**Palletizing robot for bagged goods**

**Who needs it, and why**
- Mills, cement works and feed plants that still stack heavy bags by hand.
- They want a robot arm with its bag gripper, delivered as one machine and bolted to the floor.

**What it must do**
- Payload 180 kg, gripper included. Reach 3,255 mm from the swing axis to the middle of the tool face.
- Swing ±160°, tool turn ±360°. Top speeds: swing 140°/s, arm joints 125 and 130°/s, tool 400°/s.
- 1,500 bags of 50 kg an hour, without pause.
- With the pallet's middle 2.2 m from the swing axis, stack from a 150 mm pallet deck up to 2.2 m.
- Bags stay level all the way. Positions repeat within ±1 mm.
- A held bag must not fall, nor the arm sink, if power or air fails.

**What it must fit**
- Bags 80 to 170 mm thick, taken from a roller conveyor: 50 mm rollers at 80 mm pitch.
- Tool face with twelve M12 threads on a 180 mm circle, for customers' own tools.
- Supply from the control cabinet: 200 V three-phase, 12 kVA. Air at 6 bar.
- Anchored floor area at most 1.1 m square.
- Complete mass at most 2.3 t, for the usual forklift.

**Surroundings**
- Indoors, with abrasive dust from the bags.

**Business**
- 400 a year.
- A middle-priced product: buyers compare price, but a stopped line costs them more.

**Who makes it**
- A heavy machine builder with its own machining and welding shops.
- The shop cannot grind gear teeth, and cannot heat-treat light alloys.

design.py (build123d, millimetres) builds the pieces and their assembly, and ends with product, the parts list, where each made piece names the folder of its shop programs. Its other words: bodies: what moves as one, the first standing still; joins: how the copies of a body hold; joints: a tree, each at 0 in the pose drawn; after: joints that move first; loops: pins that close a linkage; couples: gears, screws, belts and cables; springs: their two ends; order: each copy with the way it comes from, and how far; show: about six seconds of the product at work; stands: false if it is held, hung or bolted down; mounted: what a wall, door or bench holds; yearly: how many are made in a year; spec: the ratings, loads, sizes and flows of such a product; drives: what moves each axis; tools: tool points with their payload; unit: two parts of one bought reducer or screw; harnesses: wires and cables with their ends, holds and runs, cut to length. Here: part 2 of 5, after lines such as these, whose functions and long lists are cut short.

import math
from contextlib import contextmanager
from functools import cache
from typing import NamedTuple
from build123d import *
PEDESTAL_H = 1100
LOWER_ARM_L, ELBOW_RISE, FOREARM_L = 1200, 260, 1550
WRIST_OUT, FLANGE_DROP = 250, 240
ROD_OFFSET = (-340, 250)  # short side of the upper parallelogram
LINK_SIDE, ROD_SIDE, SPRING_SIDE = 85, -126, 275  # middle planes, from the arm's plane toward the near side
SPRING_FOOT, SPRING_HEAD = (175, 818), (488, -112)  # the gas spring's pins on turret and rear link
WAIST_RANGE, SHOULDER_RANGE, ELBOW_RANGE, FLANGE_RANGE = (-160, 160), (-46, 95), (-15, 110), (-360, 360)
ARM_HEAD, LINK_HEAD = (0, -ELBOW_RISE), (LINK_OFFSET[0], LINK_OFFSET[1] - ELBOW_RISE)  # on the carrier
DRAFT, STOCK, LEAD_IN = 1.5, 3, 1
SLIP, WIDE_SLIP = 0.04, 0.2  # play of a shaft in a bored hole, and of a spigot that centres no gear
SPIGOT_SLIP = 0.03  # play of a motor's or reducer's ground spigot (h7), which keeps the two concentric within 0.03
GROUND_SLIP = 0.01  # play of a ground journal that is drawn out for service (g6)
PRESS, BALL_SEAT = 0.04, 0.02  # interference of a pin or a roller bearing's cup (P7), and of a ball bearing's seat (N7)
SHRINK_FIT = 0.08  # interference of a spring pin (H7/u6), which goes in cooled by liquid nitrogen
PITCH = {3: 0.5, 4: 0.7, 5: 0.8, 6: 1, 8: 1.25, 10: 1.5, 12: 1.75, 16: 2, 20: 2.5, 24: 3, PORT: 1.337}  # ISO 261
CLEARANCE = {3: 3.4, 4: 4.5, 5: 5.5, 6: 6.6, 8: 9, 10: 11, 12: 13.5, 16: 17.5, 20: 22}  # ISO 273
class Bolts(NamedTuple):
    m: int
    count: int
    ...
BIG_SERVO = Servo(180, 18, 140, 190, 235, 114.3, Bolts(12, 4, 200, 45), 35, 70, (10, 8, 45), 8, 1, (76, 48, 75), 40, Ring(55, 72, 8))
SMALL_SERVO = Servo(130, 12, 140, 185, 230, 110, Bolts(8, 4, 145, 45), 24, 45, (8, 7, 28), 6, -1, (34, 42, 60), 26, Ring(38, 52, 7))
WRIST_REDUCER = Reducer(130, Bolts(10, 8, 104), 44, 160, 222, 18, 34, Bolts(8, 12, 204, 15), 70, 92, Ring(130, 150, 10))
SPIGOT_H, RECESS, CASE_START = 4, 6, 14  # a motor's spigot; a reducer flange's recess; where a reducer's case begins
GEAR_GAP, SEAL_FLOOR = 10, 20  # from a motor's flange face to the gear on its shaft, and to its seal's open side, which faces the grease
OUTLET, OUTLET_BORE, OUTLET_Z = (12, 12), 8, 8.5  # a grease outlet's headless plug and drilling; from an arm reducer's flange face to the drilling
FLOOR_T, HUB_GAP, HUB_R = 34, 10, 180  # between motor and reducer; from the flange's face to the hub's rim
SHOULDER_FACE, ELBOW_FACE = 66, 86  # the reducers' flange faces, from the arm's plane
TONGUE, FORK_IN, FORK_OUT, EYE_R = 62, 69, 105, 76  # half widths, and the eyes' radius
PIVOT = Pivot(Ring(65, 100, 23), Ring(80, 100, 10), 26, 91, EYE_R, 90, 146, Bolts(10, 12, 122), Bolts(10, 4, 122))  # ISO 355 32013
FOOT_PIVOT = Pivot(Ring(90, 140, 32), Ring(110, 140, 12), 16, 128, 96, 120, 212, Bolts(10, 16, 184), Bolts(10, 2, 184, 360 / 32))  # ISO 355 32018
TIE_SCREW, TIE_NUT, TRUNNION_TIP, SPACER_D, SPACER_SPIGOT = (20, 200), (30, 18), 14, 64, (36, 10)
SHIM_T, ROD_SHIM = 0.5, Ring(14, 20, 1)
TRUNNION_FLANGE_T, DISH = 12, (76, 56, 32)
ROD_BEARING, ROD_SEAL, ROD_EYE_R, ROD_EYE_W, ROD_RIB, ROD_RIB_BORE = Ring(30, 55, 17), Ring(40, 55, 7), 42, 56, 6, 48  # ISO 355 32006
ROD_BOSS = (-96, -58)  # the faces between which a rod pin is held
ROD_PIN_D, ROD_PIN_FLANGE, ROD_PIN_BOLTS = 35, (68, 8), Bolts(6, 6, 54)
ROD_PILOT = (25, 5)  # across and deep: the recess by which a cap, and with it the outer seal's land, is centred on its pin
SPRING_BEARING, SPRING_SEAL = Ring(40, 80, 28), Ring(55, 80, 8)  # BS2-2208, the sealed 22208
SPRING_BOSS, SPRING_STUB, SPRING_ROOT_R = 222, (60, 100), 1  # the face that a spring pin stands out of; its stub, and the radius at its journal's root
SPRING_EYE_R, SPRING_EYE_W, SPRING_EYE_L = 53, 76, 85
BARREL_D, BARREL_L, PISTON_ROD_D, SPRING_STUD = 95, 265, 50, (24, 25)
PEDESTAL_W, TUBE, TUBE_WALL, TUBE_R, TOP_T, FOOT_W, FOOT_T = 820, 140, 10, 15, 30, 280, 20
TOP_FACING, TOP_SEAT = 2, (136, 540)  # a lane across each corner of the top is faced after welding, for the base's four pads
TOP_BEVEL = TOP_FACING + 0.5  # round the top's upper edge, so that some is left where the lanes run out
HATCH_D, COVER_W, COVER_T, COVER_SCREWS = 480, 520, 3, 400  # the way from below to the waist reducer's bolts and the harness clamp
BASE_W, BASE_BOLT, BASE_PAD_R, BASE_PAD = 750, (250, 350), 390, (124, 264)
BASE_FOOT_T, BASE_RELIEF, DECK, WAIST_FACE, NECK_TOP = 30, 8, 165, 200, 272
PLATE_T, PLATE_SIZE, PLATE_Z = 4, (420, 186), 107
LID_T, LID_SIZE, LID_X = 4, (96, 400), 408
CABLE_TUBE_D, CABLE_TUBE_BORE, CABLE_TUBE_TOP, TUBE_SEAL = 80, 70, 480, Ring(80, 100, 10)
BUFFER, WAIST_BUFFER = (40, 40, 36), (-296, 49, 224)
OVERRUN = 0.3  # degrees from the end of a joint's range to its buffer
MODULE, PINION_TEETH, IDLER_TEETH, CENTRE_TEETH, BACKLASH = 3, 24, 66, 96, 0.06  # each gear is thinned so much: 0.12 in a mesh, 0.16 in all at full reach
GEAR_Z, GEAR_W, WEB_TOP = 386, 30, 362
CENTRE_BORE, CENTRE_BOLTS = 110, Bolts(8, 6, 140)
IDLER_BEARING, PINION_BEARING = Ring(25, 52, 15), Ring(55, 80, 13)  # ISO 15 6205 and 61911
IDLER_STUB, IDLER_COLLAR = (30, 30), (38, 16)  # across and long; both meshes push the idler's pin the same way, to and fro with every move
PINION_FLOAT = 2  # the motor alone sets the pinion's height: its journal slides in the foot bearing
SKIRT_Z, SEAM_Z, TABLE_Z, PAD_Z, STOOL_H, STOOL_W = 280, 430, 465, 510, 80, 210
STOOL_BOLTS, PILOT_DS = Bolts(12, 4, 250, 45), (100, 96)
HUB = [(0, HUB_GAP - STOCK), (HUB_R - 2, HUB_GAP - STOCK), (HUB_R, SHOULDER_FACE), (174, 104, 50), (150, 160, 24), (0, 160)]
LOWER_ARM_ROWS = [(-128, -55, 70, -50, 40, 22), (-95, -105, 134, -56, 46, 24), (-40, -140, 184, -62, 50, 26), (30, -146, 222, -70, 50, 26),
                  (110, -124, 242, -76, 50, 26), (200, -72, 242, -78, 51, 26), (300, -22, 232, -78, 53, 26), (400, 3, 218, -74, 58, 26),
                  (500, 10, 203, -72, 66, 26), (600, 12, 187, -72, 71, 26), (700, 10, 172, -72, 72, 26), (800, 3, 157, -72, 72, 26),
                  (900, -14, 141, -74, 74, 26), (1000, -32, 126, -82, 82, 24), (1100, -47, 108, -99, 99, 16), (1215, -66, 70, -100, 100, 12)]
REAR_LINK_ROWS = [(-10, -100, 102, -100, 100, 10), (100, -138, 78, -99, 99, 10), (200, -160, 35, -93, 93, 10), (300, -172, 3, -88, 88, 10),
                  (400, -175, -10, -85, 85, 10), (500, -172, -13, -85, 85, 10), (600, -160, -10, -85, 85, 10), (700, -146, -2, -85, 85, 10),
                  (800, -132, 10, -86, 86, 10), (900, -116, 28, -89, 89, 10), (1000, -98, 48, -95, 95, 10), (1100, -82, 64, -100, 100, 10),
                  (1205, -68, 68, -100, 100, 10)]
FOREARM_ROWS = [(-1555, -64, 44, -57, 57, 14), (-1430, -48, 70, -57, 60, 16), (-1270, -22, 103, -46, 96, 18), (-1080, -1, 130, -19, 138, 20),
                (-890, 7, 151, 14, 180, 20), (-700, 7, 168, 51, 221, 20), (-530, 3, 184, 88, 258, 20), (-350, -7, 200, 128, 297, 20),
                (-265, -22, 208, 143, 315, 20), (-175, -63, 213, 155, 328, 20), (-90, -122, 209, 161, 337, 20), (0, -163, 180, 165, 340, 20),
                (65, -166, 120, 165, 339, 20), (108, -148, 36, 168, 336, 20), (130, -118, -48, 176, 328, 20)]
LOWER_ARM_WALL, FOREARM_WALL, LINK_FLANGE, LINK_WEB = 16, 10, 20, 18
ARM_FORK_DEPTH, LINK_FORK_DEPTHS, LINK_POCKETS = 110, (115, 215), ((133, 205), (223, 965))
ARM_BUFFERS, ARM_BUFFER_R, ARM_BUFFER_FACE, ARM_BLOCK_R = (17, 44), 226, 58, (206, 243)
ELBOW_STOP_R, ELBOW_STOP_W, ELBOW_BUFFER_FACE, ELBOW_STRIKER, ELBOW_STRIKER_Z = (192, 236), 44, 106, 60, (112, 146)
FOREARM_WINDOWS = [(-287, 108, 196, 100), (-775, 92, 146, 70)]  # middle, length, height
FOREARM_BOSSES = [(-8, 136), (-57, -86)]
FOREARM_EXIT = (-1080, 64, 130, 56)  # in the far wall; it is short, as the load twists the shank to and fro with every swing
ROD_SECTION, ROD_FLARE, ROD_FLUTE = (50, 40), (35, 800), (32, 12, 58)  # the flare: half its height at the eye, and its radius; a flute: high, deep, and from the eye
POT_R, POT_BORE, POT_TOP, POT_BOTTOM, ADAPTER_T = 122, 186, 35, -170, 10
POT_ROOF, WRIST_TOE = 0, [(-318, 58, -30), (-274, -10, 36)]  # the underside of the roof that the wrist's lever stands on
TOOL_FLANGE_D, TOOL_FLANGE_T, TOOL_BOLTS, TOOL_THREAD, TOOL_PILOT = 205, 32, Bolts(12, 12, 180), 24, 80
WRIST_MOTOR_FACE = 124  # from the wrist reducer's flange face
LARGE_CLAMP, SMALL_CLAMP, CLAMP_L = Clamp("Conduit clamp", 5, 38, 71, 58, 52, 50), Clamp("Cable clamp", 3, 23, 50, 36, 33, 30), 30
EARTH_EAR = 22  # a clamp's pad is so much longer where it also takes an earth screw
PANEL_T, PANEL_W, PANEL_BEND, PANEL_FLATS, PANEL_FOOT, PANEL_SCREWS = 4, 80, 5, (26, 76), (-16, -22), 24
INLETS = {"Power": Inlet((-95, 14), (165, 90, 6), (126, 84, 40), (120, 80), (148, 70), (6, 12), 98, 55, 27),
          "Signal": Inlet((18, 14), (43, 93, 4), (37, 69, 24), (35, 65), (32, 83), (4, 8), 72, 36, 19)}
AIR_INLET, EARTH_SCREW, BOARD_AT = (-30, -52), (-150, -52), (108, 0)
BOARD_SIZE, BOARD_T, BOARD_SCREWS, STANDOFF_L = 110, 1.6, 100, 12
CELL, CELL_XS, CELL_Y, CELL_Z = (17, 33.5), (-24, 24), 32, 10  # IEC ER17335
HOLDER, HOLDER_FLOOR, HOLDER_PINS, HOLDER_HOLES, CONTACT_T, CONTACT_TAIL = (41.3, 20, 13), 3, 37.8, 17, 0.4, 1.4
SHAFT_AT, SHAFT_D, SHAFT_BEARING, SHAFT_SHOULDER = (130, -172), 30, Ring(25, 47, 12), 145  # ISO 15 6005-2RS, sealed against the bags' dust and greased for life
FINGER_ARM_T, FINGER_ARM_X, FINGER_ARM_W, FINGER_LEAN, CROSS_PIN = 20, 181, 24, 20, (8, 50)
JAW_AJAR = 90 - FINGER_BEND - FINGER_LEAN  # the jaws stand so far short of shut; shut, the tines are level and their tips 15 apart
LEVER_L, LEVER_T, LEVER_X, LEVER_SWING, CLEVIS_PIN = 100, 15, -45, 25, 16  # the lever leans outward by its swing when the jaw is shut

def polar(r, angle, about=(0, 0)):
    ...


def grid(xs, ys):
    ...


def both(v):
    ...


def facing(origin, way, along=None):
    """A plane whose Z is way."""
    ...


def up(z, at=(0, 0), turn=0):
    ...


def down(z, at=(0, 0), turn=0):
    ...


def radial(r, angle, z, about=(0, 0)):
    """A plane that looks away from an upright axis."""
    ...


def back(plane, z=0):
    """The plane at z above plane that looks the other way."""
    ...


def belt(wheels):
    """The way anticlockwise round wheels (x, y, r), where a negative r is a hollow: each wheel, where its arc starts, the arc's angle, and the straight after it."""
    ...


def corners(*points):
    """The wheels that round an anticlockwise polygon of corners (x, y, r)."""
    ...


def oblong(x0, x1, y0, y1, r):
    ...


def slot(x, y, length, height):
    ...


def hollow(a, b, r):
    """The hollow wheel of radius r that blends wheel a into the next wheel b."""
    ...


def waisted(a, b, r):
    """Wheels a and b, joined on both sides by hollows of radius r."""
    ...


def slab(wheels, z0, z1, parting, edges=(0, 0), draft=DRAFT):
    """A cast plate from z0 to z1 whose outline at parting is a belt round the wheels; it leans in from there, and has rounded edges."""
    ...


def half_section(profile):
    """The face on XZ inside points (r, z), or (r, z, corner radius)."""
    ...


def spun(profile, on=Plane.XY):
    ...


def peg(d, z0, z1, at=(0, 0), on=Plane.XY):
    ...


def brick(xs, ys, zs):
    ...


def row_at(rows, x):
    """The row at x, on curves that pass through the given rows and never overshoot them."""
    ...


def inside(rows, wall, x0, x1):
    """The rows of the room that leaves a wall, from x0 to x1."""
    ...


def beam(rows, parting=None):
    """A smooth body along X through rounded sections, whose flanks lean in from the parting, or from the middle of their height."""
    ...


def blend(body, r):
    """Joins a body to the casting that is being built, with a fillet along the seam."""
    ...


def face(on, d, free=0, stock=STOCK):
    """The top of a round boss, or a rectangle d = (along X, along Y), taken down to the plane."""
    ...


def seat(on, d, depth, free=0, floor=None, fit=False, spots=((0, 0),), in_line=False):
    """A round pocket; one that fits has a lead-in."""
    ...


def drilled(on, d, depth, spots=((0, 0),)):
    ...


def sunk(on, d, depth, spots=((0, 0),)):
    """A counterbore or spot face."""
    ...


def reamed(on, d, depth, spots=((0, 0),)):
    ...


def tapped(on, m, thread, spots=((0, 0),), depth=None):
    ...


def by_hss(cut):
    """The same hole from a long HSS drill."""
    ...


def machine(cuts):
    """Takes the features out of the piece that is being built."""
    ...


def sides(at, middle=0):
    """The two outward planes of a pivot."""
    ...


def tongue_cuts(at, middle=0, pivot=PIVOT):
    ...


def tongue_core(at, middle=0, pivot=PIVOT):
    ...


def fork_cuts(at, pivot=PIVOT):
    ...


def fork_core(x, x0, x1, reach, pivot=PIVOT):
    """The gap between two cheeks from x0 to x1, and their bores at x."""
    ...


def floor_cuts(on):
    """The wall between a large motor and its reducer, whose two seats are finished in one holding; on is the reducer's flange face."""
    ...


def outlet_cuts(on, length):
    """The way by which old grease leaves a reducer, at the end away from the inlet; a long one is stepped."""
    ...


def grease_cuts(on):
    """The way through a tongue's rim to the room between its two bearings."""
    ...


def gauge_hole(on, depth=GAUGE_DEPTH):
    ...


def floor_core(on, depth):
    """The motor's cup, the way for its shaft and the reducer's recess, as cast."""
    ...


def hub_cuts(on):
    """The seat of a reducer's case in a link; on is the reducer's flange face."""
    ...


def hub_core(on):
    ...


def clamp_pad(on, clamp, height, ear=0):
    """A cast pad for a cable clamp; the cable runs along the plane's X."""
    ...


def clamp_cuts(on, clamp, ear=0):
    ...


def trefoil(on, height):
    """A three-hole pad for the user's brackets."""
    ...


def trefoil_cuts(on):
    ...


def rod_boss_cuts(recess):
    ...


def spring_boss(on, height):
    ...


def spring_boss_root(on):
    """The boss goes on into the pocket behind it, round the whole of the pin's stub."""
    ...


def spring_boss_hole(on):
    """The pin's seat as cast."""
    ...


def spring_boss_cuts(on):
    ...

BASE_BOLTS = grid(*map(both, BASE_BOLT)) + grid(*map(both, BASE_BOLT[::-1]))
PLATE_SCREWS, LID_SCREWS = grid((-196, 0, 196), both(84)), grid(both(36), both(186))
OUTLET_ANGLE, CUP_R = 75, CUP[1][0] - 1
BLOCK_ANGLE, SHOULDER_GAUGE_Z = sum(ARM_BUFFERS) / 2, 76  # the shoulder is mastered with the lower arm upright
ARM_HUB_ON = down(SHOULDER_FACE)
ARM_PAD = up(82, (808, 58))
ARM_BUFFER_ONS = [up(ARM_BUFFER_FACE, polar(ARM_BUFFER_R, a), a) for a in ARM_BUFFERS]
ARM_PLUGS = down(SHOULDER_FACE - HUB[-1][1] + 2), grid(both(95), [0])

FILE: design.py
LOWER_ARM_CUTS = [*hub_cuts(ARM_HUB_ON), *fork_cuts((LOWER_ARM_L, 0)), *trefoil_cuts(ARM_PAD), tapped(up(59, (415, 34)), 6, 8),
                  gauge_hole(radial(ARM_BLOCK_R[1], BLOCK_ANGLE, SHOULDER_GAUGE_Z), ARM_BLOCK_R[1] - ARM_BLOCK_R[0]),
                  *(tapped(on, 8, 16, depth=18.5) for on in ARM_BUFFER_ONS), sunk(ARM_PLUGS[0].offset(2), 22, 2, ARM_PLUGS[1]), tapped(ARM_PLUGS[0], 12, 18, ARM_PLUGS[1])]


@cache
def lower_arm_skin():
    with BuildPart() as skin:
        add(beam(LOWER_ARM_ROWS, 0))
        blend(spun(HUB, ARM_HUB_ON), 4)
        add(slab([(LOWER_ARM_L, 0, EYE_R + 1)], -FORK_OUT - STOCK, FORK_OUT + STOCK, 0))
        blend(trefoil(ARM_PAD, 26), 6)
        with Locations(Rot(0, 0, BLOCK_ANGLE)):  # the buffers' pad, and the block that backs both
            add(slab(corners((191, -71, 6), (238, -83, 6), (258, 0, 200), (238, 83, 6), (191, 71, 6)), 38, ARM_BUFFER_FACE, 38))
            near, far = ARM_BLOCK_R
            add(slab(corners((near, -29, 6), (far, -38, 6), (far, 38, 6), (near, 29, 6)), 40, 90, 36, (0, 3), draft=1.1))
    return skin.part


@cache
def lower_arm_cores():
    with BuildPart() as room:
        add(beam(inside(LOWER_ARM_ROWS, LOWER_ARM_WALL, -5, LOWER_ARM_L - ARM_FORK_DEPTH - 20)))
        add(spun([(0, 0), (184, 0), (170, 90), (154, 125), (150, 170), (0, 170)], ARM_HUB_ON), mode=Mode.SUBTRACT)
        for x, y in ((330, 105), (620, 98), (900, 64)):  # core windows in the far wall
            add(slab(slot(x, y, 130, 64), -120, -30, -30))
    return [room.part, hub_core(ARM_HUB_ON), fork_core(LOWER_ARM_L, LOWER_ARM_L - ARM_FORK_DEPTH, LOWER_ARM_L + 130, 150)]


def make_lower_arm():
    with BuildPart() as arm:
        add(lower_arm_skin())
        add(lower_arm_cores(), mode=Mode.SUBTRACT)
        machine(LOWER_ARM_CUTS)
    return arm.part


# ================================================================ rear link
SPRING_HEAD_ON = up(SPRING_BOSS - LINK_SIDE, SPRING_HEAD)
LINK_PADS = [up(96, (815, -58)), up(95, (595, -82), 180)]
LINK_CLAMPS = [down(-FORK_OUT - 10, (430, -92), 20), down(-FORK_OUT - 10, (700, -86), -14)]  # turned so that the conduit bends evenly over both pivots
REAR_LINK_CUTS = [*fork_cuts((0, 0), FOOT_PIVOT), *fork_cuts((LOWER_ARM_L, 0)),
                  *spring_boss_cuts(SPRING_HEAD_ON), *(c for on in LINK_PADS for c in trefoil_cuts(on)),
                  *clamp_cuts(LINK_CLAMPS[0], LARGE_CLAMP, EARTH_EAR), *clamp_cuts(LINK_CLAMPS[1], LARGE_CLAMP)]


@cache
def rear_link_skin():
    with BuildPart() as skin:
        add(beam(REAR_LINK_ROWS))
        blend(slab([(0, 0, FOOT_PIVOT.flange / 2 + 5)], -FORK_OUT - STOCK, FORK_OUT + STOCK, 0), 4)
        add(slab([(LOWER_ARM_L, 0, EYE_R + 1)], -FORK_OUT - STOCK, FORK_OUT + STOCK, 0))
        blend(spring_boss(SPRING_HEAD_ON, 65), 12)
        for on in LINK_PADS:
            blend(trefoil(on, 20), 6)
        blend(slab(corners((962, -84, 8), (1090, -66, 8), (1090, -14, 8), (962, -30, 8)), 88, 104, 88, (0, 1.5), draft=6), 2)  # pad for the type plate
        for on, ear in zip(LINK_CLAMPS, (EARTH_EAR, 0)):
            blend(clamp_pad(on, LARGE_CLAMP, 38, ear), 8)
        add(spring_boss_hole(SPRING_HEAD_ON), mode=Mode.SUBTRACT)
    return skin.part


@cache
def rear_link_cores():
    """Pockets from front and rear leave an H section with a cross rib."""
    pockets = []
    for x0, x1 in LINK_POCKETS:
        rows = inside(REAR_LINK_ROWS, LINK_FLANGE, x0, x1)
        pockets.append(beam([(x, (y0 + y1 + LINK_WEB) / 2, y1 + 75, z0, z1, r) for x, y0, y1, z0, z1, r in rows]))
        pockets.append(beam([(x, y0 - 75, (y0 + y1 - LINK_WEB) / 2, z0, z1, r) for x, y0, y1, z0, z1, r in rows]))
    pockets[2:] = [pocket - spring_boss_root(SPRING_HEAD_ON) for pocket in pockets[2:]]
    relief = slab(oblong(20, 170, -FORK_IN, FORK_IN, 12), -170, 12, 12, draft=1).moved(Plane.XZ.location)  # lets the link lie down on the turret's horn
    return [*pockets[1:], fork_core(0, -165, LINK_FORK_DEPTHS[0], 180, FOOT_PIVOT).fuse(relief, pockets[0]), fork_core(LOWER_ARM_L, LOWER_ARM_L - LINK_FORK_DEPTHS[1], LOWER_ARM_L + 130, 150)]


def make_rear_link():
    with BuildPart() as link:
        add(rear_link_skin())
        add(rear_link_cores(), mode=Mode.SUBTRACT)
        machine(REAR_LINK_CUTS)
    return link.part


# ================================================================ elbow carrier
ELBOW_ON = up(ELBOW_FACE)
CARRIER_RING, CARRIER_EYE = (0, 0, 176), (*ARM_HEAD, EYE_R - 4)
CARRIER_CLAMP = down(-35, (295, -2), 168)
CARRIER_TOP = up(ELBOW_FACE + RECESS, polar(212, 62), 62)  # the pad of the loop's bracket
BRACKET_SCREWS = grid([0], both(18))
PANEL_PAD, PANEL_SPOTS = down(-4, (193, 107), 112), grid([0], both(PANEL_SCREWS / 2))  # the pad of the couplings' bracket
CARRIER_GREASE = [radial(EYE_R - 1, -20, 0, ARM_HEAD), radial(EYE_R - 1, 30, LINK_SIDE, LINK_HEAD)]
CARRIER_PAD = up(ELBOW_FACE + RECESS, (196, -92), 90)
ELBOW_OUTLET = radial(HUB_R, 180 - OUTLET_ANGLE, ELBOW_FACE - OUTLET_Z)
# each elbow stop is laid out along the striker as it stands when it meets the buffer
ELBOW_STOPS = [(side, up(0, turn=ELBOW_STRIKER + droop + side * OVERRUN)) for side, droop in zip(both(1), ELBOW_RANGE)]
ELBOW_BUFFERS = [Plane(on.location * Pos(sum(ELBOW_STOP_R) / 2, side * (ELBOW_STOP_W + BUFFER[1]) / 2, ELBOW_BUFFER_FACE)) for side, on in ELBOW_STOPS]
ELBOW_ZERO, ELBOW_BOSS_R, ELBOW_GAUGE_Z = 226, 214, 116  # the elbow is mastered with the forearm level, by a gauge with two pins
CARRIER_CUTS = [*floor_cuts(ELBOW_ON), *tongue_cuts(ARM_HEAD), *tongue_cuts(LINK_HEAD, LINK_SIDE), *rod_boss_cuts(43), *trefoil_cuts(CARRIER_PAD),
                *clamp_cuts(CARRIER_CLAMP, LARGE_CLAMP), face(PANEL_PAD, (34, 50)), tapped(PANEL_PAD, 6, 15, PANEL_SPOTS), *(c for on in CARRIER_GREASE for c in grease_cuts(on)),
                face(CARRIER_TOP, (60, 80)), tapped(CARRIER_TOP, 8, 18, BRACKET_SCREWS), *(tapped(on, 8, 18) for on in ELBOW_BUFFERS),
                *outlet_cuts(ELBOW_OUTLET, HUB_R - 28), gauge_hole(radial(ELBOW_BOSS_R - 1, ELBOW_ZERO, 36))]


@cache
def carrier_skin():
    with BuildPart() as skin:
        add(slab([(0, 0, HUB_R + 2)], -TONGUE, ELBOW_FACE + RECESS + STOCK, 0, (5, 0)))
        blend(slab([CARRIER_RING, hollow(CARRIER_RING, CARRIER_EYE, 400), CARRIER_EYE, hollow(CARRIER_EYE, CARRIER_RING, 36)], -TONGUE + 6, TONGUE - 4, 0, (10, 10)), 12)
        blend(slab([(*ARM_HEAD, EYE_R - 1)], -TONGUE - STOCK, TONGUE + STOCK, 0), 4)
        blend(slab(oblong(150, ELBOW_BOSS_R, -28, 28, 8), -30, 52, 0, (4, 4)).moved(Rot(0, 0, ELBOW_ZERO)), 4)  # boss for the gauge
        # rear arm, with the tongue for the rear link
        blend(slab(waisted((40, -20, 135), (*LINK_HEAD, EYE_R - 8), 700), 28, 88, 28, (5, 8)), 6)
        blend(spun([(0, 20), (EYE_R - 2, 20), (EYE_R, 40), (EYE_R - 3, LINK_SIDE + TONGUE + STOCK), (0, LINK_SIDE + TONGUE + STOCK)], up(0, LINK_HEAD, 180)), 6)
        # horn for the levelling rod
        blend(slab(waisted((-10, 10, 155), (*ROD_OFFSET, 47), 1200), -TONGUE + 3, -20, -20, (8, 8)), 12)
        blend(slab([(*ROD_OFFSET, 52)], ROD_BOSS[0] - STOCK, -15, -15, (0, 3)), 8)
        blend(slab(oblong(-50, 18, -34, 34, 8), -34, STOCK, -34).moved(CARRIER_TOP.location), 8)
        blend(clamp_pad(CARRIER_CLAMP, LARGE_CLAMP, 70), 6)
        blend(trefoil(CARRIER_PAD, 40), 3)
        inner, outer = ELBOW_STOP_R
        front = ELBOW_STOP_W / 2
        heel, rear = front + BUFFER[1], front + BUFFER[1] + 34
        for side, on in ELBOW_STOPS:  # a bracket with a ledge for the buffer and a lug that backs it
            with Locations(on):
                add(slab(oblong(140, outer + 6, *sorted((side * (front - 6), side * (rear + 6))), 10), 0, ELBOW_FACE, 0, (0, 2)))
                add(slab(oblong(inner - 1, outer + 1, *sorted((side * (front - 1), side * (rear + 1))), 6), ELBOW_FACE - 6, ELBOW_BUFFER_FACE, ELBOW_FACE - 6))
                add(slab(oblong(inner + 1, outer - 1, *sorted((side * heel, side * (rear - 1))), 5), ELBOW_BUFFER_FACE - 6, ELBOW_BUFFER_FACE + 32, ELBOW_BUFFER_FACE - 6, (0, 3), draft=1.1))
        add(slab(oblong(-13, 13, -21, 21, 6), -10, STOCK, -10).moved(PANEL_PAD.location))
    return skin.part


@cache
def carrier_cores():
    return [floor_core(ELBOW_ON, ELBOW_FACE + TONGUE), tongue_core(ARM_HEAD), tongue_core(LINK_HEAD, LINK_SIDE),
            spun([(0, -135), (12, -135), (14, ROD_BOSS[1] + STOCK), (33, ROD_BOSS[1] + STOCK), (34, -13), (33, 20), (0, 20)], up(0, ROD_OFFSET)),
            slab(corners((205, -50, 14), (250, -78, 14), (385, -66, 14), (385, 18, 14), (205, 42, 14)), 52, 125, 90, (8, 0)),
            slab([(-205, 150, 34), (-262, 196, 24)], -36, 10, -18, (6, 0))]


def make_carrier():
    with BuildPart() as carrier:
        add(carrier_skin())
        add(carrier_cores(), mode=Mode.SUBTRACT)
        machine(CARRIER_CUTS)
    return carrier.part


# ================================================================ forearm
def forearm_pad(x, y, proud, turn=0):
    return up(round(row_at(FOREARM_ROWS, x)[4]) + proud, (x, y), turn)


INSIDE_CLAMP = up(63, (-775, 92), 180)  # on a pad that stays as cast
FOREARM_CLAMPS = [forearm_pad(0, 0, 4, 175), forearm_pad(-174, 76, 5, 150), INSIDE_CLAMP, down(-62, (-1290, 28), 188)]
FOREARM_EARS, FOREARM_GREASE = (0, 0, 0, EARTH_EAR), radial(EYE_R - 2, 100, 0, (-FOREARM_L, 0))
FOREARM_PADS = [(forearm_pad(-595, 120, 6), grid([0], both(22))), (forearm_pad(-1290, 36, 6), grid([0], both(22))),
                (forearm_pad(-100, 144, 9), grid(both(28), both(24))), (forearm_pad(84, -105, 7), Bolts(8, 3, 40).spots)]
FOREARM_PORTS = up(322), [(-12, -104), (84, -48)]  # the elbow's grease inlet, and the vent for its first filling
FOREARM_CUTS = [*hub_cuts(ELBOW_ON), *tongue_cuts((-FOREARM_L, 0)), *grease_cuts(FOREARM_GREASE),
                *(c for on, ear in zip(FOREARM_CLAMPS, FOREARM_EARS) for c in clamp_cuts(on, SMALL_CLAMP, ear)[on is INSIDE_CLAMP:]),
                *(tapped(on, 8, 10, spots) for on, spots in FOREARM_PADS), gauge_hole(radial(HUB_R - 1, ELBOW_ZERO, ELBOW_GAUGE_Z)),
                sunk(FOREARM_PORTS[0].offset(20), 38, 20, FOREARM_PORTS[1]), tapped(FOREARM_PORTS[0], 12, 16, FOREARM_PORTS[1], depth=95)]


@cache
def forearm_skin():
    with BuildPart() as skin:
        add(beam(FOREARM_ROWS))
        add(spun(HUB, ELBOW_ON))
        blend(slab(oblong(150, ELBOW_STOP_R[1], *both(ELBOW_STOP_W / 2), 6), *ELBOW_STRIKER_Z, ELBOW_STRIKER_Z[0], (3, 3)).moved(Rot(0, 0, ELBOW_STRIKER)), 4)
        blend(slab([(-FOREARM_L, 0, EYE_R - 2)], -TONGUE - STOCK, TONGUE + STOCK, 0), 3)
        for on, spots in FOREARM_PADS:
            blend(slab([(*s, 14) for s in sorted(spots, key=lambda s: math.atan2(s[1], s[0]))], -14, 0, -14, (0, 2), draft=6).moved(on.location), 5)
        for k in (0, 1, 3):
            blend(clamp_pad(FOREARM_CLAMPS[k], SMALL_CLAMP, 22, FOREARM_EARS[k]), 3)
        blend(slab([(-1420, 7, 20)], 52, 69, 52, (0, 3), draft=6), 4)
        for at in FOREARM_BOSSES:
            blend(slab([(0, 0, 19)], -12, 0, -12, (0, 2), draft=6).moved(forearm_pad(*at, 6).location), 3)
    return skin.part


@cache
def forearm_cores():
    with BuildPart() as room:
        add(beam(inside(FOREARM_ROWS, FOREARM_WALL, -1474, 104)))
        add(spun([(0, 0), (HUB_R + 2, 0), (HUB_R, 100, 60), (156, 163, 24), (0, 163)], ELBOW_ON), mode=Mode.SUBTRACT)
        for x, y, length, height in FOREARM_WINDOWS:
            wall = row_at(FOREARM_ROWS, x)[4]
            add(slab(slot(x, y, length + 2, height + 2), wall - 50, wall + 60, wall - 50))
        add(slab(slot(*FOREARM_EXIT), -85, 30, 30))
        add([slab([(*at, 28)], 230, 350, 350) for at in FOREARM_PORTS[1]], mode=Mode.SUBTRACT)
        for on, ear in zip(FOREARM_CLAMPS, FOREARM_EARS):
            add(clamp_pad(on.offset(-STOCK), SMALL_CLAMP, 22, ear), mode=Mode.SUBTRACT)
    return [room.part, hub_core(ELBOW_ON), tongue_core((-FOREARM_L, 0))]


def make_forearm():
    with BuildPart() as arm:
        add(forearm_skin())
        add(forearm_cores(), mode=Mode.SUBTRACT)
        machine(FOREARM_CUTS)
    return arm.part


# ================================================================ levelling rod
ROD_EYES = [(0, 0), (-FOREARM_L, 0)]
ROD_CUTS = [c for at in ROD_EYES for on in sides(at) for c in (
    face(on.offset(ROD_EYE_W / 2), 2 * ROD_EYE_R + 2, 38), seat(on.offset(ROD_EYE_W / 2), ROD_BEARING.d - PRESS, (ROD_EYE_W - ROD_RIB) / 2, 38, fit=True),
    seat(on.offset(ROD_RIB / 2), ROD_RIB_BORE, ROD_RIB / 2 + 0.5, 38))]


@cache
def rod_skin():
    (high, wide), (end, sweep), (flute, deep, start) = ROD_SECTION, ROD_FLARE, ROD_FLUTE
    y = high / 2 + sweep
    x = math.sqrt((end + sweep + 0.5) ** 2 - y ** 2)
    outline = [(0, 0, end), (-x, y, -sweep), (x - FOREARM_L, y, -sweep), (-FOREARM_L, 0, end), (x - FOREARM_L, -y, -sweep), (-x, -y, -sweep)]
    with BuildPart() as skin:
        add(slab(outline, -wide / 2, wide / 2, 0, (3, 3)))
        blend([slab([(*at, ROD_EYE_R)], -ROD_EYE_W / 2 - STOCK, ROD_EYE_W / 2 + STOCK, 0) for at in ROD_EYES], 6)
        with Locations(*sides((-FOREARM_L / 2, 0))):
            add(slab(slot(0, 0, FOREARM_L - 2 * start, flute), wide / 2 - deep, wide / 2 + 1, wide / 2 + 1, (5, 0), draft=6), mode=Mode.SUBTRACT)
    return skin.part


@cache
def rod_cores():
    return [slab([(*at, 21)], -60, 60, 0) for at in ROD_EYES]


def make_rod():
    with BuildPart() as rod:
        add(rod_skin())
        add(rod_cores(), mode=Mode.SUBTRACT)
        machine(ROD_CUTS)
    return rod.part


# ================================================================ wrist housing
POT_ON = facing((-WRIST_OUT, 0, 0), (0, 1, 0))  # Z up the flange axis
POT_MOUTH = back(POT_ON, POT_BOTTOM)
WRIST_CLAMP = down(-134, (-190, -25), 180)
AIR_POST_ON = facing((-WRIST_OUT - 96, POT_TOP + 4, 52), (0, 1, 0))
IO_ON, IO_SCREWS = facing((-WRIST_OUT - POT_R - 4, -35, 0), (-1, 0, 0), (0, 0, -1)), grid([0], both(18))
WRIST_GAUGE = down(4 - POT_R, (-WRIST_OUT, POT_BOTTOM + 16))  # the flange is mastered at 15 degrees, by a gauge with two pins
WRIST_CUTS = [tapped(AIR_POST_ON, 10, 18), tapped(IO_ON, 6, 13, IO_SCREWS), gauge_hole(WRIST_GAUGE),
              *fork_cuts((0, 0)), *rod_boss_cuts(0), *clamp_cuts(WRIST_CLAMP, SMALL_CLAMP, EARTH_EAR),
              face(POT_MOUTH, 2 * POT_R + 4, 176), seat(POT_MOUTH, POT_BORE, 36, 176, fit=True), tapped(POT_MOUTH, 8, 23, WRIST_REDUCER.collar_bolts.spots)]


@cache
def wrist_skin():
    with BuildPart() as skin:
        add(spun([(0, POT_BOTTOM - 5), (POT_R - 5, POT_BOTTOM - 5), (POT_R, -40, 100), (POT_R - 8, POT_TOP + 2), (0, POT_TOP + 2)], POT_ON))
        add(slab(oblong(-400, -100, POT_BOTTOM - STOCK - 0.4, POT_TOP, 5), -130, 130, 0, draft=1.05), mode=Mode.INTERSECT)
        blend(slab(corners((-250, -135, 20), (-100, -72, 100), (0, -68, 20), (0, 60, 20), (-85, 30, 40), (-250, 30, 20)), -100, 100, 0, (10, 10)), 4)
        add(slab(oblong(-312, -108, -74, POT_TOP + 1, 12), -128, 128, 0, (6, 6)))
        blend(slab([(0, 0, EYE_R + 1)], -FORK_OUT - STOCK, FORK_OUT + STOCK, 0), 4)
        blend(slab([(*ROD_OFFSET, 40), *WRIST_TOE, (-130, 10, 24), (-150, 62, 24), hollow((-150, 62, 24), (*ROD_OFFSET, 40), 400)], ROD_BOSS[0] + 1, -72, -72, (6, 6)), 6)
        add(slab([(*ROD_OFFSET, 44)], ROD_BOSS[0] - STOCK, ROD_BOSS[1] + STOCK, -72))
        blend(clamp_pad(WRIST_CLAMP, SMALL_CLAMP, 14, EARTH_EAR), 3)
        blend(peg(24, -30, 0, on=AIR_POST_ON), 3)
        blend(slab(oblong(IO_ON.origin.X, IO_ON.origin.X + 18, -68, -2, 4), -20, 20, 0, draft=1), 6)
    return skin.part


@cache
def wrist_cores():
    with BuildPart() as well:
        add(spun([(0, POT_BOTTOM - 50), (88, POT_BOTTOM - 50), (90, POT_BOTTOM + 30), (103, POT_BOTTOM + 44, 10), (103, 0), (98, POT_TOP + 2), (68, POT_TOP + 3),
                  (66, POT_TOP + 50), (0, POT_TOP + 50)], POT_ON))
        add(slab(oblong(-296, -124, -58, 18, 12), -70, 112, 0, (0, 6)))
        add(slab(oblong(-296, -124, -58, POT_ROOF + 1, 12), -112, 0, 0, (6, 0)))
        add(brick((-400, -100), (POT_ROOF, 100), (-130, -70)), mode=Mode.SUBTRACT)  # the roof that the lever stands on
    return [well.part, fork_core(0, -92, 130, 130)]


def make_wrist():
    with BuildPart() as wrist:
        add(wrist_skin())
        add(wrist_cores(), mode=Mode.SUBTRACT)
        machine(WRIST_CUTS)
    return wrist.part


# ================================================================ small castings
STOOL_TOP, STOOL_FOOT, STOOL_SWING = up(STOOL_H), down(0), STOOL_BOLTS.circle + 36
STOOL_SEATS = [seat(STOOL_FOOT, PILOT_DS[1], SPIGOT_H + 1, fit=True), seat(STOOL_TOP.offset(-SPIGOT_H - 1), BIG_SERVO.seal.d, SEAL_FLOOR - SPIGOT_H - 1, fit=True),
               seat(STOOL_TOP, BIG_SERVO.spigot, SPIGOT_H + 1, fit=True)]

STOOL_HOLES = [tapped(STOOL_TOP, BIG_SERVO.bolts.m, 24, BIG_SERVO.bolts.spots), drilled(STOOL_TOP, CLEARANCE[STOOL_BOLTS.m], STOOL_H + 1, STOOL_BOLTS.spots)]


@cache
def stool_skin():
    """The finned stool under the waist motor, which leads its heat away."""
    with BuildPart() as skin:
        add(slab(oblong(-82, 82, -82, 82, 14), -STOCK, STOOL_H + STOCK, STOOL_H / 2))
        with PolarLocations(0, 4):
            add(slab([(*STOOL_BOLTS.spots[0], 16), (*BIG_SERVO.bolts.spots[0], 18)], -STOCK, STOOL_H + STOCK, STOOL_H / 2))
            add([slab([(72, y, 8), (STOOL_W / 2 - 7, y, 6)], -STOCK, STOOL_H + STOCK, STOOL_H / 2) for y in range(-42, 43, 28)])
    return skin.part


def stool_cores():
    return [spun([(0, -35), (45, -35), (46, 10), (64, 20, 6), (65, STOOL_H / 2), (64, STOOL_H - 30, 6), (31, STOOL_H - 30), (29, STOOL_H + 35), (0, STOOL_H + 35)])]


def make_stool():
    with BuildPart() as stool:
        add(stool_skin())
        add(stool_cores(), mode=Mode.SUBTRACT)
        machine([face(STOOL_FOOT, STOOL_SWING), face(STOOL_TOP, STOOL_SWING), *STOOL_SEATS, *STOOL_HOLES])
    return stool.part


EYE_FRONT, EYE_FOOT = up(SPRING_EYE_W / 2), facing((SPRING_EYE_L, 0, 0), (1, 0, 0))
SPRING_EYE_CUTS = [face(EYE_FRONT, 2 * SPRING_EYE_R + 2, 68), seat(EYE_FRONT, SPRING_BEARING.d - PRESS, (SPRING_EYE_W + SPRING_BEARING.width) / 2, 68, fit=True),
                   face(EYE_FOOT, (118, 102), stock=STOCK + 1), tapped(EYE_FOOT, SPRING_STUD[0], SPRING_STUD[1] + 5, depth=SPRING_STUD[1] + 11),
                   *(by_hss(drilled(facing((54, s * (SPRING_EYE_R - 2), 0), (0, s, 0)), 16, 14)) for s in both(1))]  # for the pin spanner that screws it on


@cache
def spring_eye_skin():
    half = SPRING_EYE_W / 2
    with BuildPart() as skin:
        add(slab([(0, 0, SPRING_EYE_R)], -half, half + STOCK, 0))
        add(slab(oblong(0, SPRING_EYE_L - 4, -SPRING_EYE_R + 2, SPRING_EYE_R - 2, 8), -half + 10, half - 10, 0, (4, 4)))
        add(slab(oblong(SPRING_EYE_L - 14, SPRING_EYE_L + STOCK, -57, 57, 5), -49, 49, 0, (2, 2)))
    return skin.part


def spring_eye_cores():
    return [slab([(0, 0, 36)], -70, 70, 0)]


def make_spring_eye():
    with BuildPart() as eye:
        add(spring_eye_skin())
        add(spring_eye_cores(), mode=Mode.SUBTRACT)
        machine(SPRING_EYE_CUTS)
    return eye.part


# ================================================================ turned pieces
class Turned(NamedTuple):
    """Outside and inside as points (diameter, z), both with z rising."""
    outside: list
    inside: list = []
    edge: float = 0.8

    @property
    def profile(self):
        """Points (r, z) up the outside and down the inside, with every square outer corner chamfered."""
        inside = self.inside or [(0, self.outside[0][1]), (0, self.outside[-1][1])]
        points, profile = [Vector(d / 2, z) for d, z in (*self.outside, *inside[::-1])], []
        for before, here, after in zip(points[-1:] + points, points, points[1:] + points[:1]):
            a, b = (before - here).normalized(), (after - here).normalized()
            profile += [here + a * self.edge, here + b * self.edge] if here.X and b.cross(a).Z > 0.99 else [here]
        return [(round(p.X, 3), round(p.Y, 3)) for p in profile]


def lands(z, *rest):
    """Points (diameter, z) of lands (diameter, to z) that follow each other from z."""
    starts = [z, *(end for _, end in rest)]
    return [(d, at) for (d, end), start in zip(rest, starts) for at in (start, end)]


def turned_piece(shape, cuts=()):
    with BuildPart() as piece:
        revolve(half_section(shape.profile), Axis.Z)
        if cuts:
            machine(cuts)
    return piece.part


TRUNNION_FACE = up(FORK_OUT + SHIM_T + TRUNNION_FLANGE_T)
DISH_FLOOR = TRUNNION_FACE.offset(-DISH[2])


def trunnion_lands(pivot):
    """Journal (g6), seal land and spigot, which are ground."""
    return (pivot.bearing.bore - GROUND_SLIP, pivot.shoulder + pivot.bearing.width), (pivot.seal.bore, FORK_IN + 3), (pivot.spigot - SLIP, FORK_OUT + SHIM_T)


def trunnion_shape(pivot):
    floor, top = DISH_FLOOR.origin.Z, TRUNNION_FACE.origin.Z
    inside = [*lands(TRUNNION_TIP, (SPACER_SPIGOT[0], TRUNNION_TIP + SPACER_SPIGOT[1] + 2), (0, floor)), (DISH[1], floor), (DISH[0], top)]
    return Turned(lands(TRUNNION_TIP, *trunnion_lands(pivot), (pivot.flange, top)), inside, LEAD_IN)


def trunnion_cuts(pivot):
    return [drilled(TRUNNION_FACE, CLEARANCE[pivot.screws.m], TRUNNION_FLANGE_T + 1, pivot.screw_spots), tapped(TRUNNION_FACE, pivot.jacks.m, TRUNNION_FLANGE_T + 3, pivot.jacks.spots),
            drilled(DISH_FLOOR, CLEARANCE[TIE_SCREW[0]], DISH_FLOOR.origin.Z - TRUNNION_TIP - SPACER_SPIGOT[1])]


def make_trunnion():
    return turned_piece(trunnion_shape(PIVOT), trunnion_cuts(PIVOT))


def make_foot_trunnion():
    return turned_piece(trunnion_shape(FOOT_PIVOT), trunnion_cuts(FOOT_PIVOT))


SPACER_END, SPACER_FIT = TRUNNION_TIP + SPACER_SPIGOT[1], SPACER_SPIGOT[0] - SPIGOT_SLIP
PIVOT_SPACER = Turned(lands(-SPACER_END, (SPACER_FIT, -TRUNNION_TIP), (SPACER_D, TRUNNION_TIP), (SPACER_FIT, SPACER_END)))
PIVOT_SPACER_CUTS = [drilled(up(SPACER_END), CLEARANCE[TIE_SCREW[0]], 2 * SPACER_END + 2)]


def make_pivot_spacer():
    return turned_piece(PIVOT_SPACER, PIVOT_SPACER_CUTS)


ROD_CONES = [ROD_SIDE + s * (ROD_RIB / 2 + ROD_BEARING.width) for s in both(1)]  # outer faces of a rod eye's two bearing cones
ROD_PIN_FACE, ROD_CAP_FACE = up(ROD_BOSS[1] + ROD_PIN_FLANGE[1]), down(ROD_CONES[0] - 15)
ROD_CAP_FLOOR = ROD_CONES[0] - ROD_PILOT[1]
ROD_PIN_END = ROD_CAP_FLOOR + ROD_SHIM.width
ROD_PIN = Turned(lands(ROD_PIN_END, (ROD_PILOT[0] - WIDE_SLIP, ROD_CONES[0] + 1), (ROD_BEARING.bore, ROD_BOSS[0] + 1), (ROD_PIN_D - SLIP, ROD_BOSS[1]),
                       (ROD_PIN_FLANGE[0], ROD_PIN_FACE.origin.Z)))
ROD_PIN_CUTS = [drilled(ROD_PIN_FACE, CLEARANCE[6], ROD_PIN_FLANGE[1] + 1, ROD_PIN_BOLTS.spots), tapped(ROD_PIN_FACE, 10, 15), tapped(down(ROD_PIN_END), 12, 24 + ROD_PILOT[1])]
ROD_SPACER = Turned(lands(ROD_CONES[1], (ROD_SEAL.bore, ROD_BOSS[0])), lands(ROD_CONES[1], (ROD_BEARING.bore + 0.1, ROD_BOSS[0])))
ROD_CAP = Turned(lands(ROD_CAP_FACE.origin.Z, (64, ROD_CONES[0] - 10), (ROD_SEAL.bore, ROD_CONES[0])),
                 lands(ROD_CAP_FACE.origin.Z, (CLEARANCE[12], ROD_CAP_FLOOR), (ROD_PILOT[0], ROD_CONES[0])))


def make_rod_pin():
    return turned_piece(ROD_PIN, ROD_PIN_CUTS)


def make_rod_spacer():
    return turned_piece(ROD_SPACER)


def make_rod_cap():
    return turned_piece(ROD_CAP)


SPRING_RACE = [SPRING_SIDE + s * SPRING_BEARING.width / 2 for s in both(1)]
SPRING_CAP_SEAT = up(SPRING_RACE[1] + 12)
SPRING_PIN_ENDS = (SPRING_BOSS - SPRING_STUB[1], SPRING_RACE[1] - 1)
SPRING_PIN_D = SPRING_STUB[0] + SHRINK_FIT
# It stands on the floor of its seat and has no step at the boss, where 45 kN bend it by 115 MPa; a cone leads to the bearing's shoulder
SPRING_PIN = Turned([*lands(SPRING_PIN_ENDS[0], (SPRING_PIN_D, SPRING_BOSS + 6)), *lands(SPRING_RACE[0] - 3, (50, SPRING_RACE[0])),
                     (SPRING_BEARING.bore + 2 * SPRING_ROOT_R, SPRING_RACE[0]), *lands(SPRING_RACE[0] + SPRING_ROOT_R, (SPRING_BEARING.bore, SPRING_PIN_ENDS[1]))])
SPRING_ROOT = (SPRING_BEARING.bore / 2 + SPRING_ROOT_R, SPRING_RACE[0] + SPRING_ROOT_R)  # the centre of the root's radius
SPRING_PIN_CUTS = [drilled(on, CLEARANCE[12], (SPRING_PIN_ENDS[1] - SPRING_PIN_ENDS[0]) / 2 + 1) for on in (down(SPRING_PIN_ENDS[0]), up(SPRING_PIN_ENDS[1]))]
SPRING_CAP = Turned(lands(SPRING_RACE[1], (SPRING_SEAL.bore, SPRING_SIDE + SPRING_EYE_W / 2 + 1)),
                    lands(SPRING_RACE[1], (CLEARANCE[12], SPRING_CAP_SEAT.origin.Z), (20, SPRING_SIDE + SPRING_EYE_W / 2 + 1)), 0.5)


def make_spring_pin():
    with BuildPart() as pin:
        add(turned_piece(SPRING_PIN, SPRING_PIN_CUTS))
        with Locations((0, 0, SPRING_ROOT[1])):
            Torus(SPRING_ROOT[0], SPRING_ROOT_R, mode=Mode.SUBTRACT)
    return pin.part


def make_spring_cap():
    return turned_piece(SPRING_CAP)


CABLE_TUBE = Turned(lands(DECK, (CABLE_TUBE_D + 2 * PRESS, WAIST_FACE - 5), (CABLE_TUBE_D + 10, WAIST_FACE), (CABLE_TUBE_D, CABLE_TUBE_TOP)),
                    lands(DECK, (CABLE_TUBE_BORE, CABLE_TUBE_TOP)), 1.5)
# the ring only guides the stool: the pinion's foot bearing centres the motor before the stool's screws are tightened, so the shaft isn't bent
PILOT_RING = Turned(lands(-SPIGOT_H - 4, (PILOT_DS[0] + 2 * PRESS, 0), (PILOT_DS[1] - 2 * WIDE_SLIP, SPIGOT_H)), lands(-SPIGOT_H - 4, (84, SPIGOT_H)))


def make_cable_tube():
    return turned_piece(CABLE_TUBE)


def make_pilot_ring():
    return turned_piece(PILOT_RING)


def tip_d(teeth):
    return MODULE * (teeth + 2)


def tooth_gaps(teeth, z):
    """The gaps of a 20 degree involute gear with a tooth on +X."""
    pitch_r = MODULE * teeth / 2
    base_r, root_r, out_r = pitch_r * math.cos(math.radians(20)), pitch_r - 1.25 * MODULE, pitch_r + 1.2 * MODULE

    def flank(r):
        roll = math.acos(min(base_r / r, 1))
        return math.degrees(math.pi / 2 / teeth + BACKLASH / 2 / pitch_r + math.tan(roll) - roll - math.tan(math.radians(20)) + math.radians(20))

    radii = [max(base_r, root_r) + (out_r - max(base_r, root_r)) * k / 5 for k in range(6)]
    left, right = ([(*polar(r, s * flank(r)), z) for r in radii] for s in both(1))
    root = [(*polar(root_r, s * flank(root_r)), z) for s in both(1)] * (root_r < base_r)
    gap = Face(Wire([Edge.make_spline(left), Edge.make_line(left[-1], right[-1]), Edge.make_spline(right), *Wire.make_polygon([left[0], *root, right[0]], close=False).edges()]))
    return [gap.moved(Rot(0, 0, 360 * (k + 0.5) / teeth)) for k in range(teeth)]


def gear(shape, teeth, band, cuts=()):
    with BuildPart() as wheel:
        revolve(half_section(shape.profile), Axis.Z)
        extrude(tooth_gaps(teeth, band[0]), band[1] - band[0], dir=(0, 0, 1), mode=Mode.SUBTRACT)
        if cuts:
            machine(cuts)
    return wheel.part


WAIST_MOTOR_Z = PAD_Z + STOOL_H
PINION_STEP = WAIST_MOTOR_Z - BIG_SERVO.shaft_l - 2
PINION_BAND, CENTRE_BAND = (GEAR_Z - 5, GEAR_Z + GEAR_W + 1), (GEAR_Z, GEAR_Z + GEAR_W)
IDLER_BAND = (GEAR_Z - 4, GEAR_Z + GEAR_W)
IDLER_RIB = (IDLER_BAND[0] + IDLER_BEARING.width, IDLER_BAND[1] - IDLER_BEARING.width)
PINION_FOOT = WEB_TOP - PINION_BEARING.width
PINION = Turned(lands(PINION_FOOT, (PINION_BEARING.bore - GROUND_SLIP, WEB_TOP + PINION_FLOAT), (62, PINION_BAND[0]), (tip_d(PINION_TEETH), PINION_BAND[1]), (BIG_SERVO.seal.bore, WAIST_MOTOR_Z - GEAR_GAP)),
                lands(PINION_FOOT, (44, PINION_STEP), (BIG_SERVO.shaft, WAIST_MOTOR_Z - GEAR_GAP)))
KEYWAY_TOP = BIG_SERVO.shaft / 2 + 3.3  # DIN 6885
IDLER_SEAT = IDLER_BEARING.d - BALL_SEAT
IDLER = Turned(lands(IDLER_BAND[0], (tip_d(IDLER_TEETH), IDLER_BAND[1])), lands(IDLER_BAND[0], (IDLER_SEAT, IDLER_RIB[0]), (46, IDLER_RIB[1]), (IDLER_SEAT, IDLER_BAND[1])))
CENTRE_GEAR = Turned(lands(GEAR_Z, (tip_d(CENTRE_TEETH), CENTRE_BAND[1])), lands(GEAR_Z, (CENTRE_BORE, CENTRE_BAND[1])))
CENTRE_GEAR_CUTS = [drilled(up(CENTRE_BAND[1]), CLEARANCE[CENTRE_BOLTS.m], GEAR_W + 1, CENTRE_BOLTS.spots)]
IDLER_COLLAR_TOP = WEB_TOP + IDLER_COLLAR[1]
IDLER_PIN = Turned(lands(WEB_TOP - IDLER_STUB[1], (IDLER_STUB[0] + PRESS, WEB_TOP), (IDLER_COLLAR[0], IDLER_COLLAR_TOP), (32, IDLER_BAND[0]), (IDLER_BEARING.bore, IDLER_BAND[1] - 1)))
IDLER_PIN_CUTS = [tapped(up(IDLER_BAND[1] - 1), 8, 23)]
IDLER_SPACER = Turned(lands(IDLER_RIB[0], (32, IDLER_RIB[1])), lands(IDLER_RIB[0], (IDLER_BEARING.bore + 0.1, IDLER_RIB[1])), 0.5)
WASHER_T = 4
END_WASHER = Turned(lands(0, (42, WASHER_T)), lands(0, (CLEARANCE[8], WASHER_T)), 0.5)


def make_pinion():
    with BuildPart() as pinion:
        add(gear(PINION, PINION_TEETH, PINION_BAND))
        add(brick((0, KEYWAY_TOP), both(BIG_SERVO.key[0] / 2), (PINION_STEP, WAIST_MOTOR_Z)), mode=Mode.SUBTRACT)
    return pinion.part


def make_idler():
    return gear(IDLER, IDLER_TEETH, IDLER_BAND)


def make_centre_gear():
    return gear(CENTRE_GEAR, CENTRE_TEETH, CENTRE_BAND, CENTRE_GEAR_CUTS)


def make_idler_pin():
    return turned_piece(IDLER_PIN, IDLER_PIN_CUTS)


def make_idler_spacer():
    return turned_piece(IDLER_SPACER)


def make_end_washer():
    return turned_piece(END_WASHER)


ADAPTER_TOP, ADAPTER_ROOF = up(WRIST_MOTOR_FACE), WRIST_REDUCER.length + 6
ADAPTER_PORTS = grid([0], both(73))
MOTOR_ADAPTER = Turned(lands(WRIST_REDUCER.collar_to, (WRIST_REDUCER.collar, WRIST_REDUCER.collar_to + ADAPTER_T), (POT_BORE - WIDE_SLIP, 70), (176, WRIST_MOTOR_FACE)),
                       lands(WRIST_REDUCER.collar_to, (WRIST_REDUCER.body, ADAPTER_ROOF), (44, WRIST_MOTOR_FACE - SEAL_FLOOR), (SMALL_SERVO.seal.d, WRIST_MOTOR_FACE - SPIGOT_H - 1),
                             (SMALL_SERVO.spigot, WRIST_MOTOR_FACE)))
MOTOR_ADAPTER_CUTS = [drilled(down(WRIST_REDUCER.collar_to), CLEARANCE[8], ADAPTER_T + 1, WRIST_REDUCER.collar_bolts.spots),
                      tapped(ADAPTER_TOP, 8, 16, SMALL_SERVO.bolts.spots), tapped(ADAPTER_TOP, 6, 13, ADAPTER_PORTS, depth=WRIST_MOTOR_FACE - ADAPTER_ROOF + 1)]
TOOL_FLANGE = Turned(lands(0, (TOOL_FLANGE_D, TOOL_FLANGE_T)), lands(0, (TOOL_PILOT, RECESS), (0, 2 * RECESS), (40, TOOL_FLANGE_T - RECESS), (WRIST_REDUCER.flange, TOOL_FLANGE_T)), LEAD_IN)
FLANGE_OUTLET = radial(TOOL_FLANGE_D / 2, 105, 17)  # from the well under the reducer
TOOL_DOWEL, TOOL_DOWELS = (10, 20), grid(both(75), [0])
TOOL_FLANGE_CUTS = [tapped(down(0), TOOL_BOLTS.m, TOOL_THREAD, TOOL_BOLTS.spots, depth=TOOL_FLANGE_T + 1), sunk(down(0), 18, 11, WRIST_REDUCER.flange_bolts.spots),
                    drilled(down(0), CLEARANCE[10], TOOL_FLANGE_T - RECESS + 1, WRIST_REDUCER.flange_bolts.spots), reamed(down(0), TOOL_DOWEL[0], TOOL_DOWEL[1] / 2, TOOL_DOWELS),
                    *outlet_cuts(FLANGE_OUTLET, TOOL_FLANGE_D / 2 - 18), gauge_hole(radial(TOOL_FLANGE_D / 2, 75, TOOL_FLANGE_T / 2))]


def make_motor_adapter():
    return turned_piece(MOTOR_ADAPTER, MOTOR_ADAPTER_CUTS)


def make_tool_flange():
    return turned_piece(TOOL_FLANGE, TOOL_FLANGE_CUTS)


LEVER_TURN = 90 - LEVER_SWING + JAW_AJAR + FINGER_LEAN  # from the finger arms to the lever
SHAFT_END = FINGER_ARM_X + FINGER_ARM_T / 2
FINGER_SHAFT = Turned(lands(-SHAFT_END, (SHAFT_BEARING.bore, -SHAFT_SHOULDER), (SHAFT_D - SLIP, SHAFT_SHOULDER), (SHAFT_BEARING.bore, SHAFT_END)))


def cross_hole(z, angle, r):
    """A cross pin's hole through a shaft or hub of radius r."""
    return reamed(facing((*polar(r, angle), z), (*polar(1, angle), 0), (0, 0, 1)), CROSS_PIN[0], 2 * r + 1)


FINGER_SHAFT_CUTS = [cross_hole(LEVER_X, LEVER_TURN + 90, SHAFT_D / 2), *(cross_hole(z, 90, SHAFT_BEARING.bore / 2) for z in both(FINGER_ARM_X))]


def make_finger_shaft():
    return turned_piece(FINGER_SHAFT, FINGER_SHAFT_CUTS)


# ================================================================ pieces cut from plate
class Blank(NamedTuple):
    """A flat piece on XY: outline and windows as belts of wheels, and the holes that are drilled afterwards."""
    thickness: float
    outline: list
    windows: list = []
    cuts: list = []


def holes(d, spots):
    return [[(*s, d / 2)] for s in spots]


def outline_face(wheels):
    if len(wheels) == 1:
        return Face(Wire.make_circle(wheels[0][2], up(0, wheels[0][:2])))
    edges = []
    for (x, y, r), start, sweep, run in belt(wheels):
        arc = [polar(r, start + sweep * t, (x, y)) for t in (0, 0.5, 1)]
        edges += [Edge.make_three_point_arc(*arc), Edge.make_line(arc[-1], polar(run, start + sweep + 90, arc[-1]))]
    return Face(Wire(edges))


def flat_piece(blank):
    with BuildPart() as piece:
        with BuildSketch():
            add(outline_face(blank.outline))
            for window in blank.windows:
                add(outline_face(window), mode=Mode.SUBTRACT)
        extrude(amount=blank.thickness)
        if blank.cuts:
            machine(blank.cuts)
    return piece.part


def panel(size, r):
    return oblong(*both(size[0] / 2), *both(size[1] / 2), r)


def through_tapped(t, m, spots):
    return tapped(up(t), m, t + 2 * PITCH[m], spots)


LEG_SPOTS = grid(*[both((PEDESTAL_W - TUBE) / 2)] * 2)
COVER_SPOTS = grid(*[both(COVER_SCREWS / 2)] * 2)
TOP_SEATS = [face(up(TOP_T, polar(BASE_PAD_R, a), a), TOP_SEAT, stock=TOP_FACING) for a in range(45, 360, 90)]
PEDESTAL_TOP = Blank(TOP_T + TOP_FACING, panel((PEDESTAL_W, PEDESTAL_W), TUBE_R), holes(HATCH_D, [(0, 0)]),
                     [*TOP_SEATS, through_tapped(TOP_T, 20, BASE_BOLTS), tapped(down(0), 6, 16, COVER_SPOTS)])
PEDESTAL_COVER = Blank(COVER_T, panel((COVER_W, COVER_W), 60), holes(CLEARANCE[6], COVER_SPOTS))
PEDESTAL_FOOT = Blank(FOOT_T, panel((FOOT_W, FOOT_W), 20), holes(CLEARANCE[20], [(0, 0), *grid(both(108), both(108))]))
LEG_L, RAIL_L = PEDESTAL_H - TOP_T - FOOT_T, PEDESTAL_W - 2 * TUBE
RAIL_CUTS = [drilled(facing((TUBE / 2, 0, RAIL_L / 2), (1, 0, 0)), 8, TUBE_WALL + 1),  # vent
             drilled(facing((-(BASE_BOLT[1] + LEG_SPOTS[0][1]), TUBE / 2, RAIL_L / 2), (0, 1, 0)), 25, TUBE_WALL + 1, grid([0], both(BASE_BOLT[0])))]  # room for tap and base screws


def make_pedestal_top():
    with BuildPart() as top:
        with BuildSketch():
            RectangleRounded(PEDESTAL_W, PEDESTAL_W, TUBE_R)
            Circle(HATCH_D / 2, mode=Mode.SUBTRACT)
        extrude(amount=PEDESTAL_TOP.thickness)
        under, *_, upper = faces().sort_by(Axis.Z)
        chamfer(under.edges() + upper.inner_wires().edges(), LEAD_IN)
        chamfer(faces().sort_by(Axis.Z)[-1].outer_wire().edges(), TOP_BEVEL)
        machine(PEDESTAL_TOP.cuts)
    return top.part


def make_pedestal_cover():
    return flat_piece(PEDESTAL_COVER)


def make_pedestal_foot():
    return flat_piece(PEDESTAL_FOOT)


def square_tube(length, cuts=()):
    with BuildPart() as tube:
        with BuildSketch():
            RectangleRounded(TUBE, TUBE, TUBE_R)
            RectangleRounded(TUBE - 2 * TUBE_WALL, TUBE - 2 * TUBE_WALL, TUBE_R - TUBE_WALL, mode=Mode.SUBTRACT)
        extrude(amount=length)
        if cuts:
            machine(cuts)
    return tube.part


def make_pedestal_leg():
    return square_tube(LEG_L)


def make_pedestal_rail():
    return square_tube(RAIL_L, RAIL_CUTS)


def about(at, spots):
    return [(at[0] + x, at[1] + y) for x, y in spots]


def four(pitches):
    return grid(both(pitches[0] / 2), both(pitches[1] / 2))


BOARD_HOLES = four((BOARD_SCREWS, BOARD_SCREWS))
CONNECTOR_PLATE = Blank(PLATE_T, panel(PLATE_SIZE, 10),
                        [*holes(CLEARANCE[6], PLATE_SCREWS), *holes(20.5, [AIR_INLET]),
                         *([(x + inlet.at[0], y + inlet.at[1], r) for x, y, r in panel(inlet.cutout, 3)] for inlet in INLETS.values())],
                        [*(through_tapped(PLATE_T, inlet.screw[0], about(inlet.at, four(inlet.screws))) for inlet in INLETS.values()),
                         through_tapped(PLATE_T, 6, [EARTH_SCREW]), through_tapped(PLATE_T, 3, about(BOARD_AT, BOARD_HOLES))])
LID = Blank(LID_T, panel(LID_SIZE, 8), holes(CLEARANCE[6], LID_SCREWS))
CELL_SPOTS = grid(CELL_XS, [-CELL_Y])
BOARD = Blank(BOARD_T, panel((BOARD_SIZE, BOARD_SIZE), 3),
              holes(3.2, BOARD_HOLES) + [hole for at in CELL_SPOTS for d, pitch in ((3.2, HOLDER_HOLES), (1.6, HOLDER_PINS)) for hole in holes(d, about(at, grid(both(pitch / 2), [0])))])


def shim_blank(pivot):
    """It lies under a trunnion's flange, where a feeler gauge finds its thickness."""
    return Blank(SHIM_T, [(0, 0, pivot.flange / 2)], holes(CLEARANCE[pivot.screws.m], pivot.screw_spots + pivot.jacks.spots) + holes(pivot.spigot + 1, [(0, 0)]))


def make_pivot_shim():
    return flat_piece(shim_blank(PIVOT))


def make_foot_shim():
    return flat_piece(shim_blank(FOOT_PIVOT))


def make_connector_plate():
    return flat_piece(CONNECTOR_PLATE)


def make_lid():
    return flat_piece(LID)


def make_battery_board():
    return flat_piece(BOARD)


def bent_strip(t, r, legs, angle):
    """The side of a strip that lies along -X with its underside on Z = 0, and bends up by angle at X = 0."""
    with BuildSketch(Plane.XZ) as side:
        with BuildLine():
            inner, outer = (CenterArc((0, r + t), radius, -90, angle) for radius in (r, r + t))
            tip = Vector(*polar(legs[1], angle))
            Polyline(inner @ 0, (-legs[0], t), (-legs[0], 0), outer @ 0)
            Polyline(inner @ 1, inner @ 1 + tip, outer @ 1 + tip, outer @ 1)
        make_face()
    return side.sketch
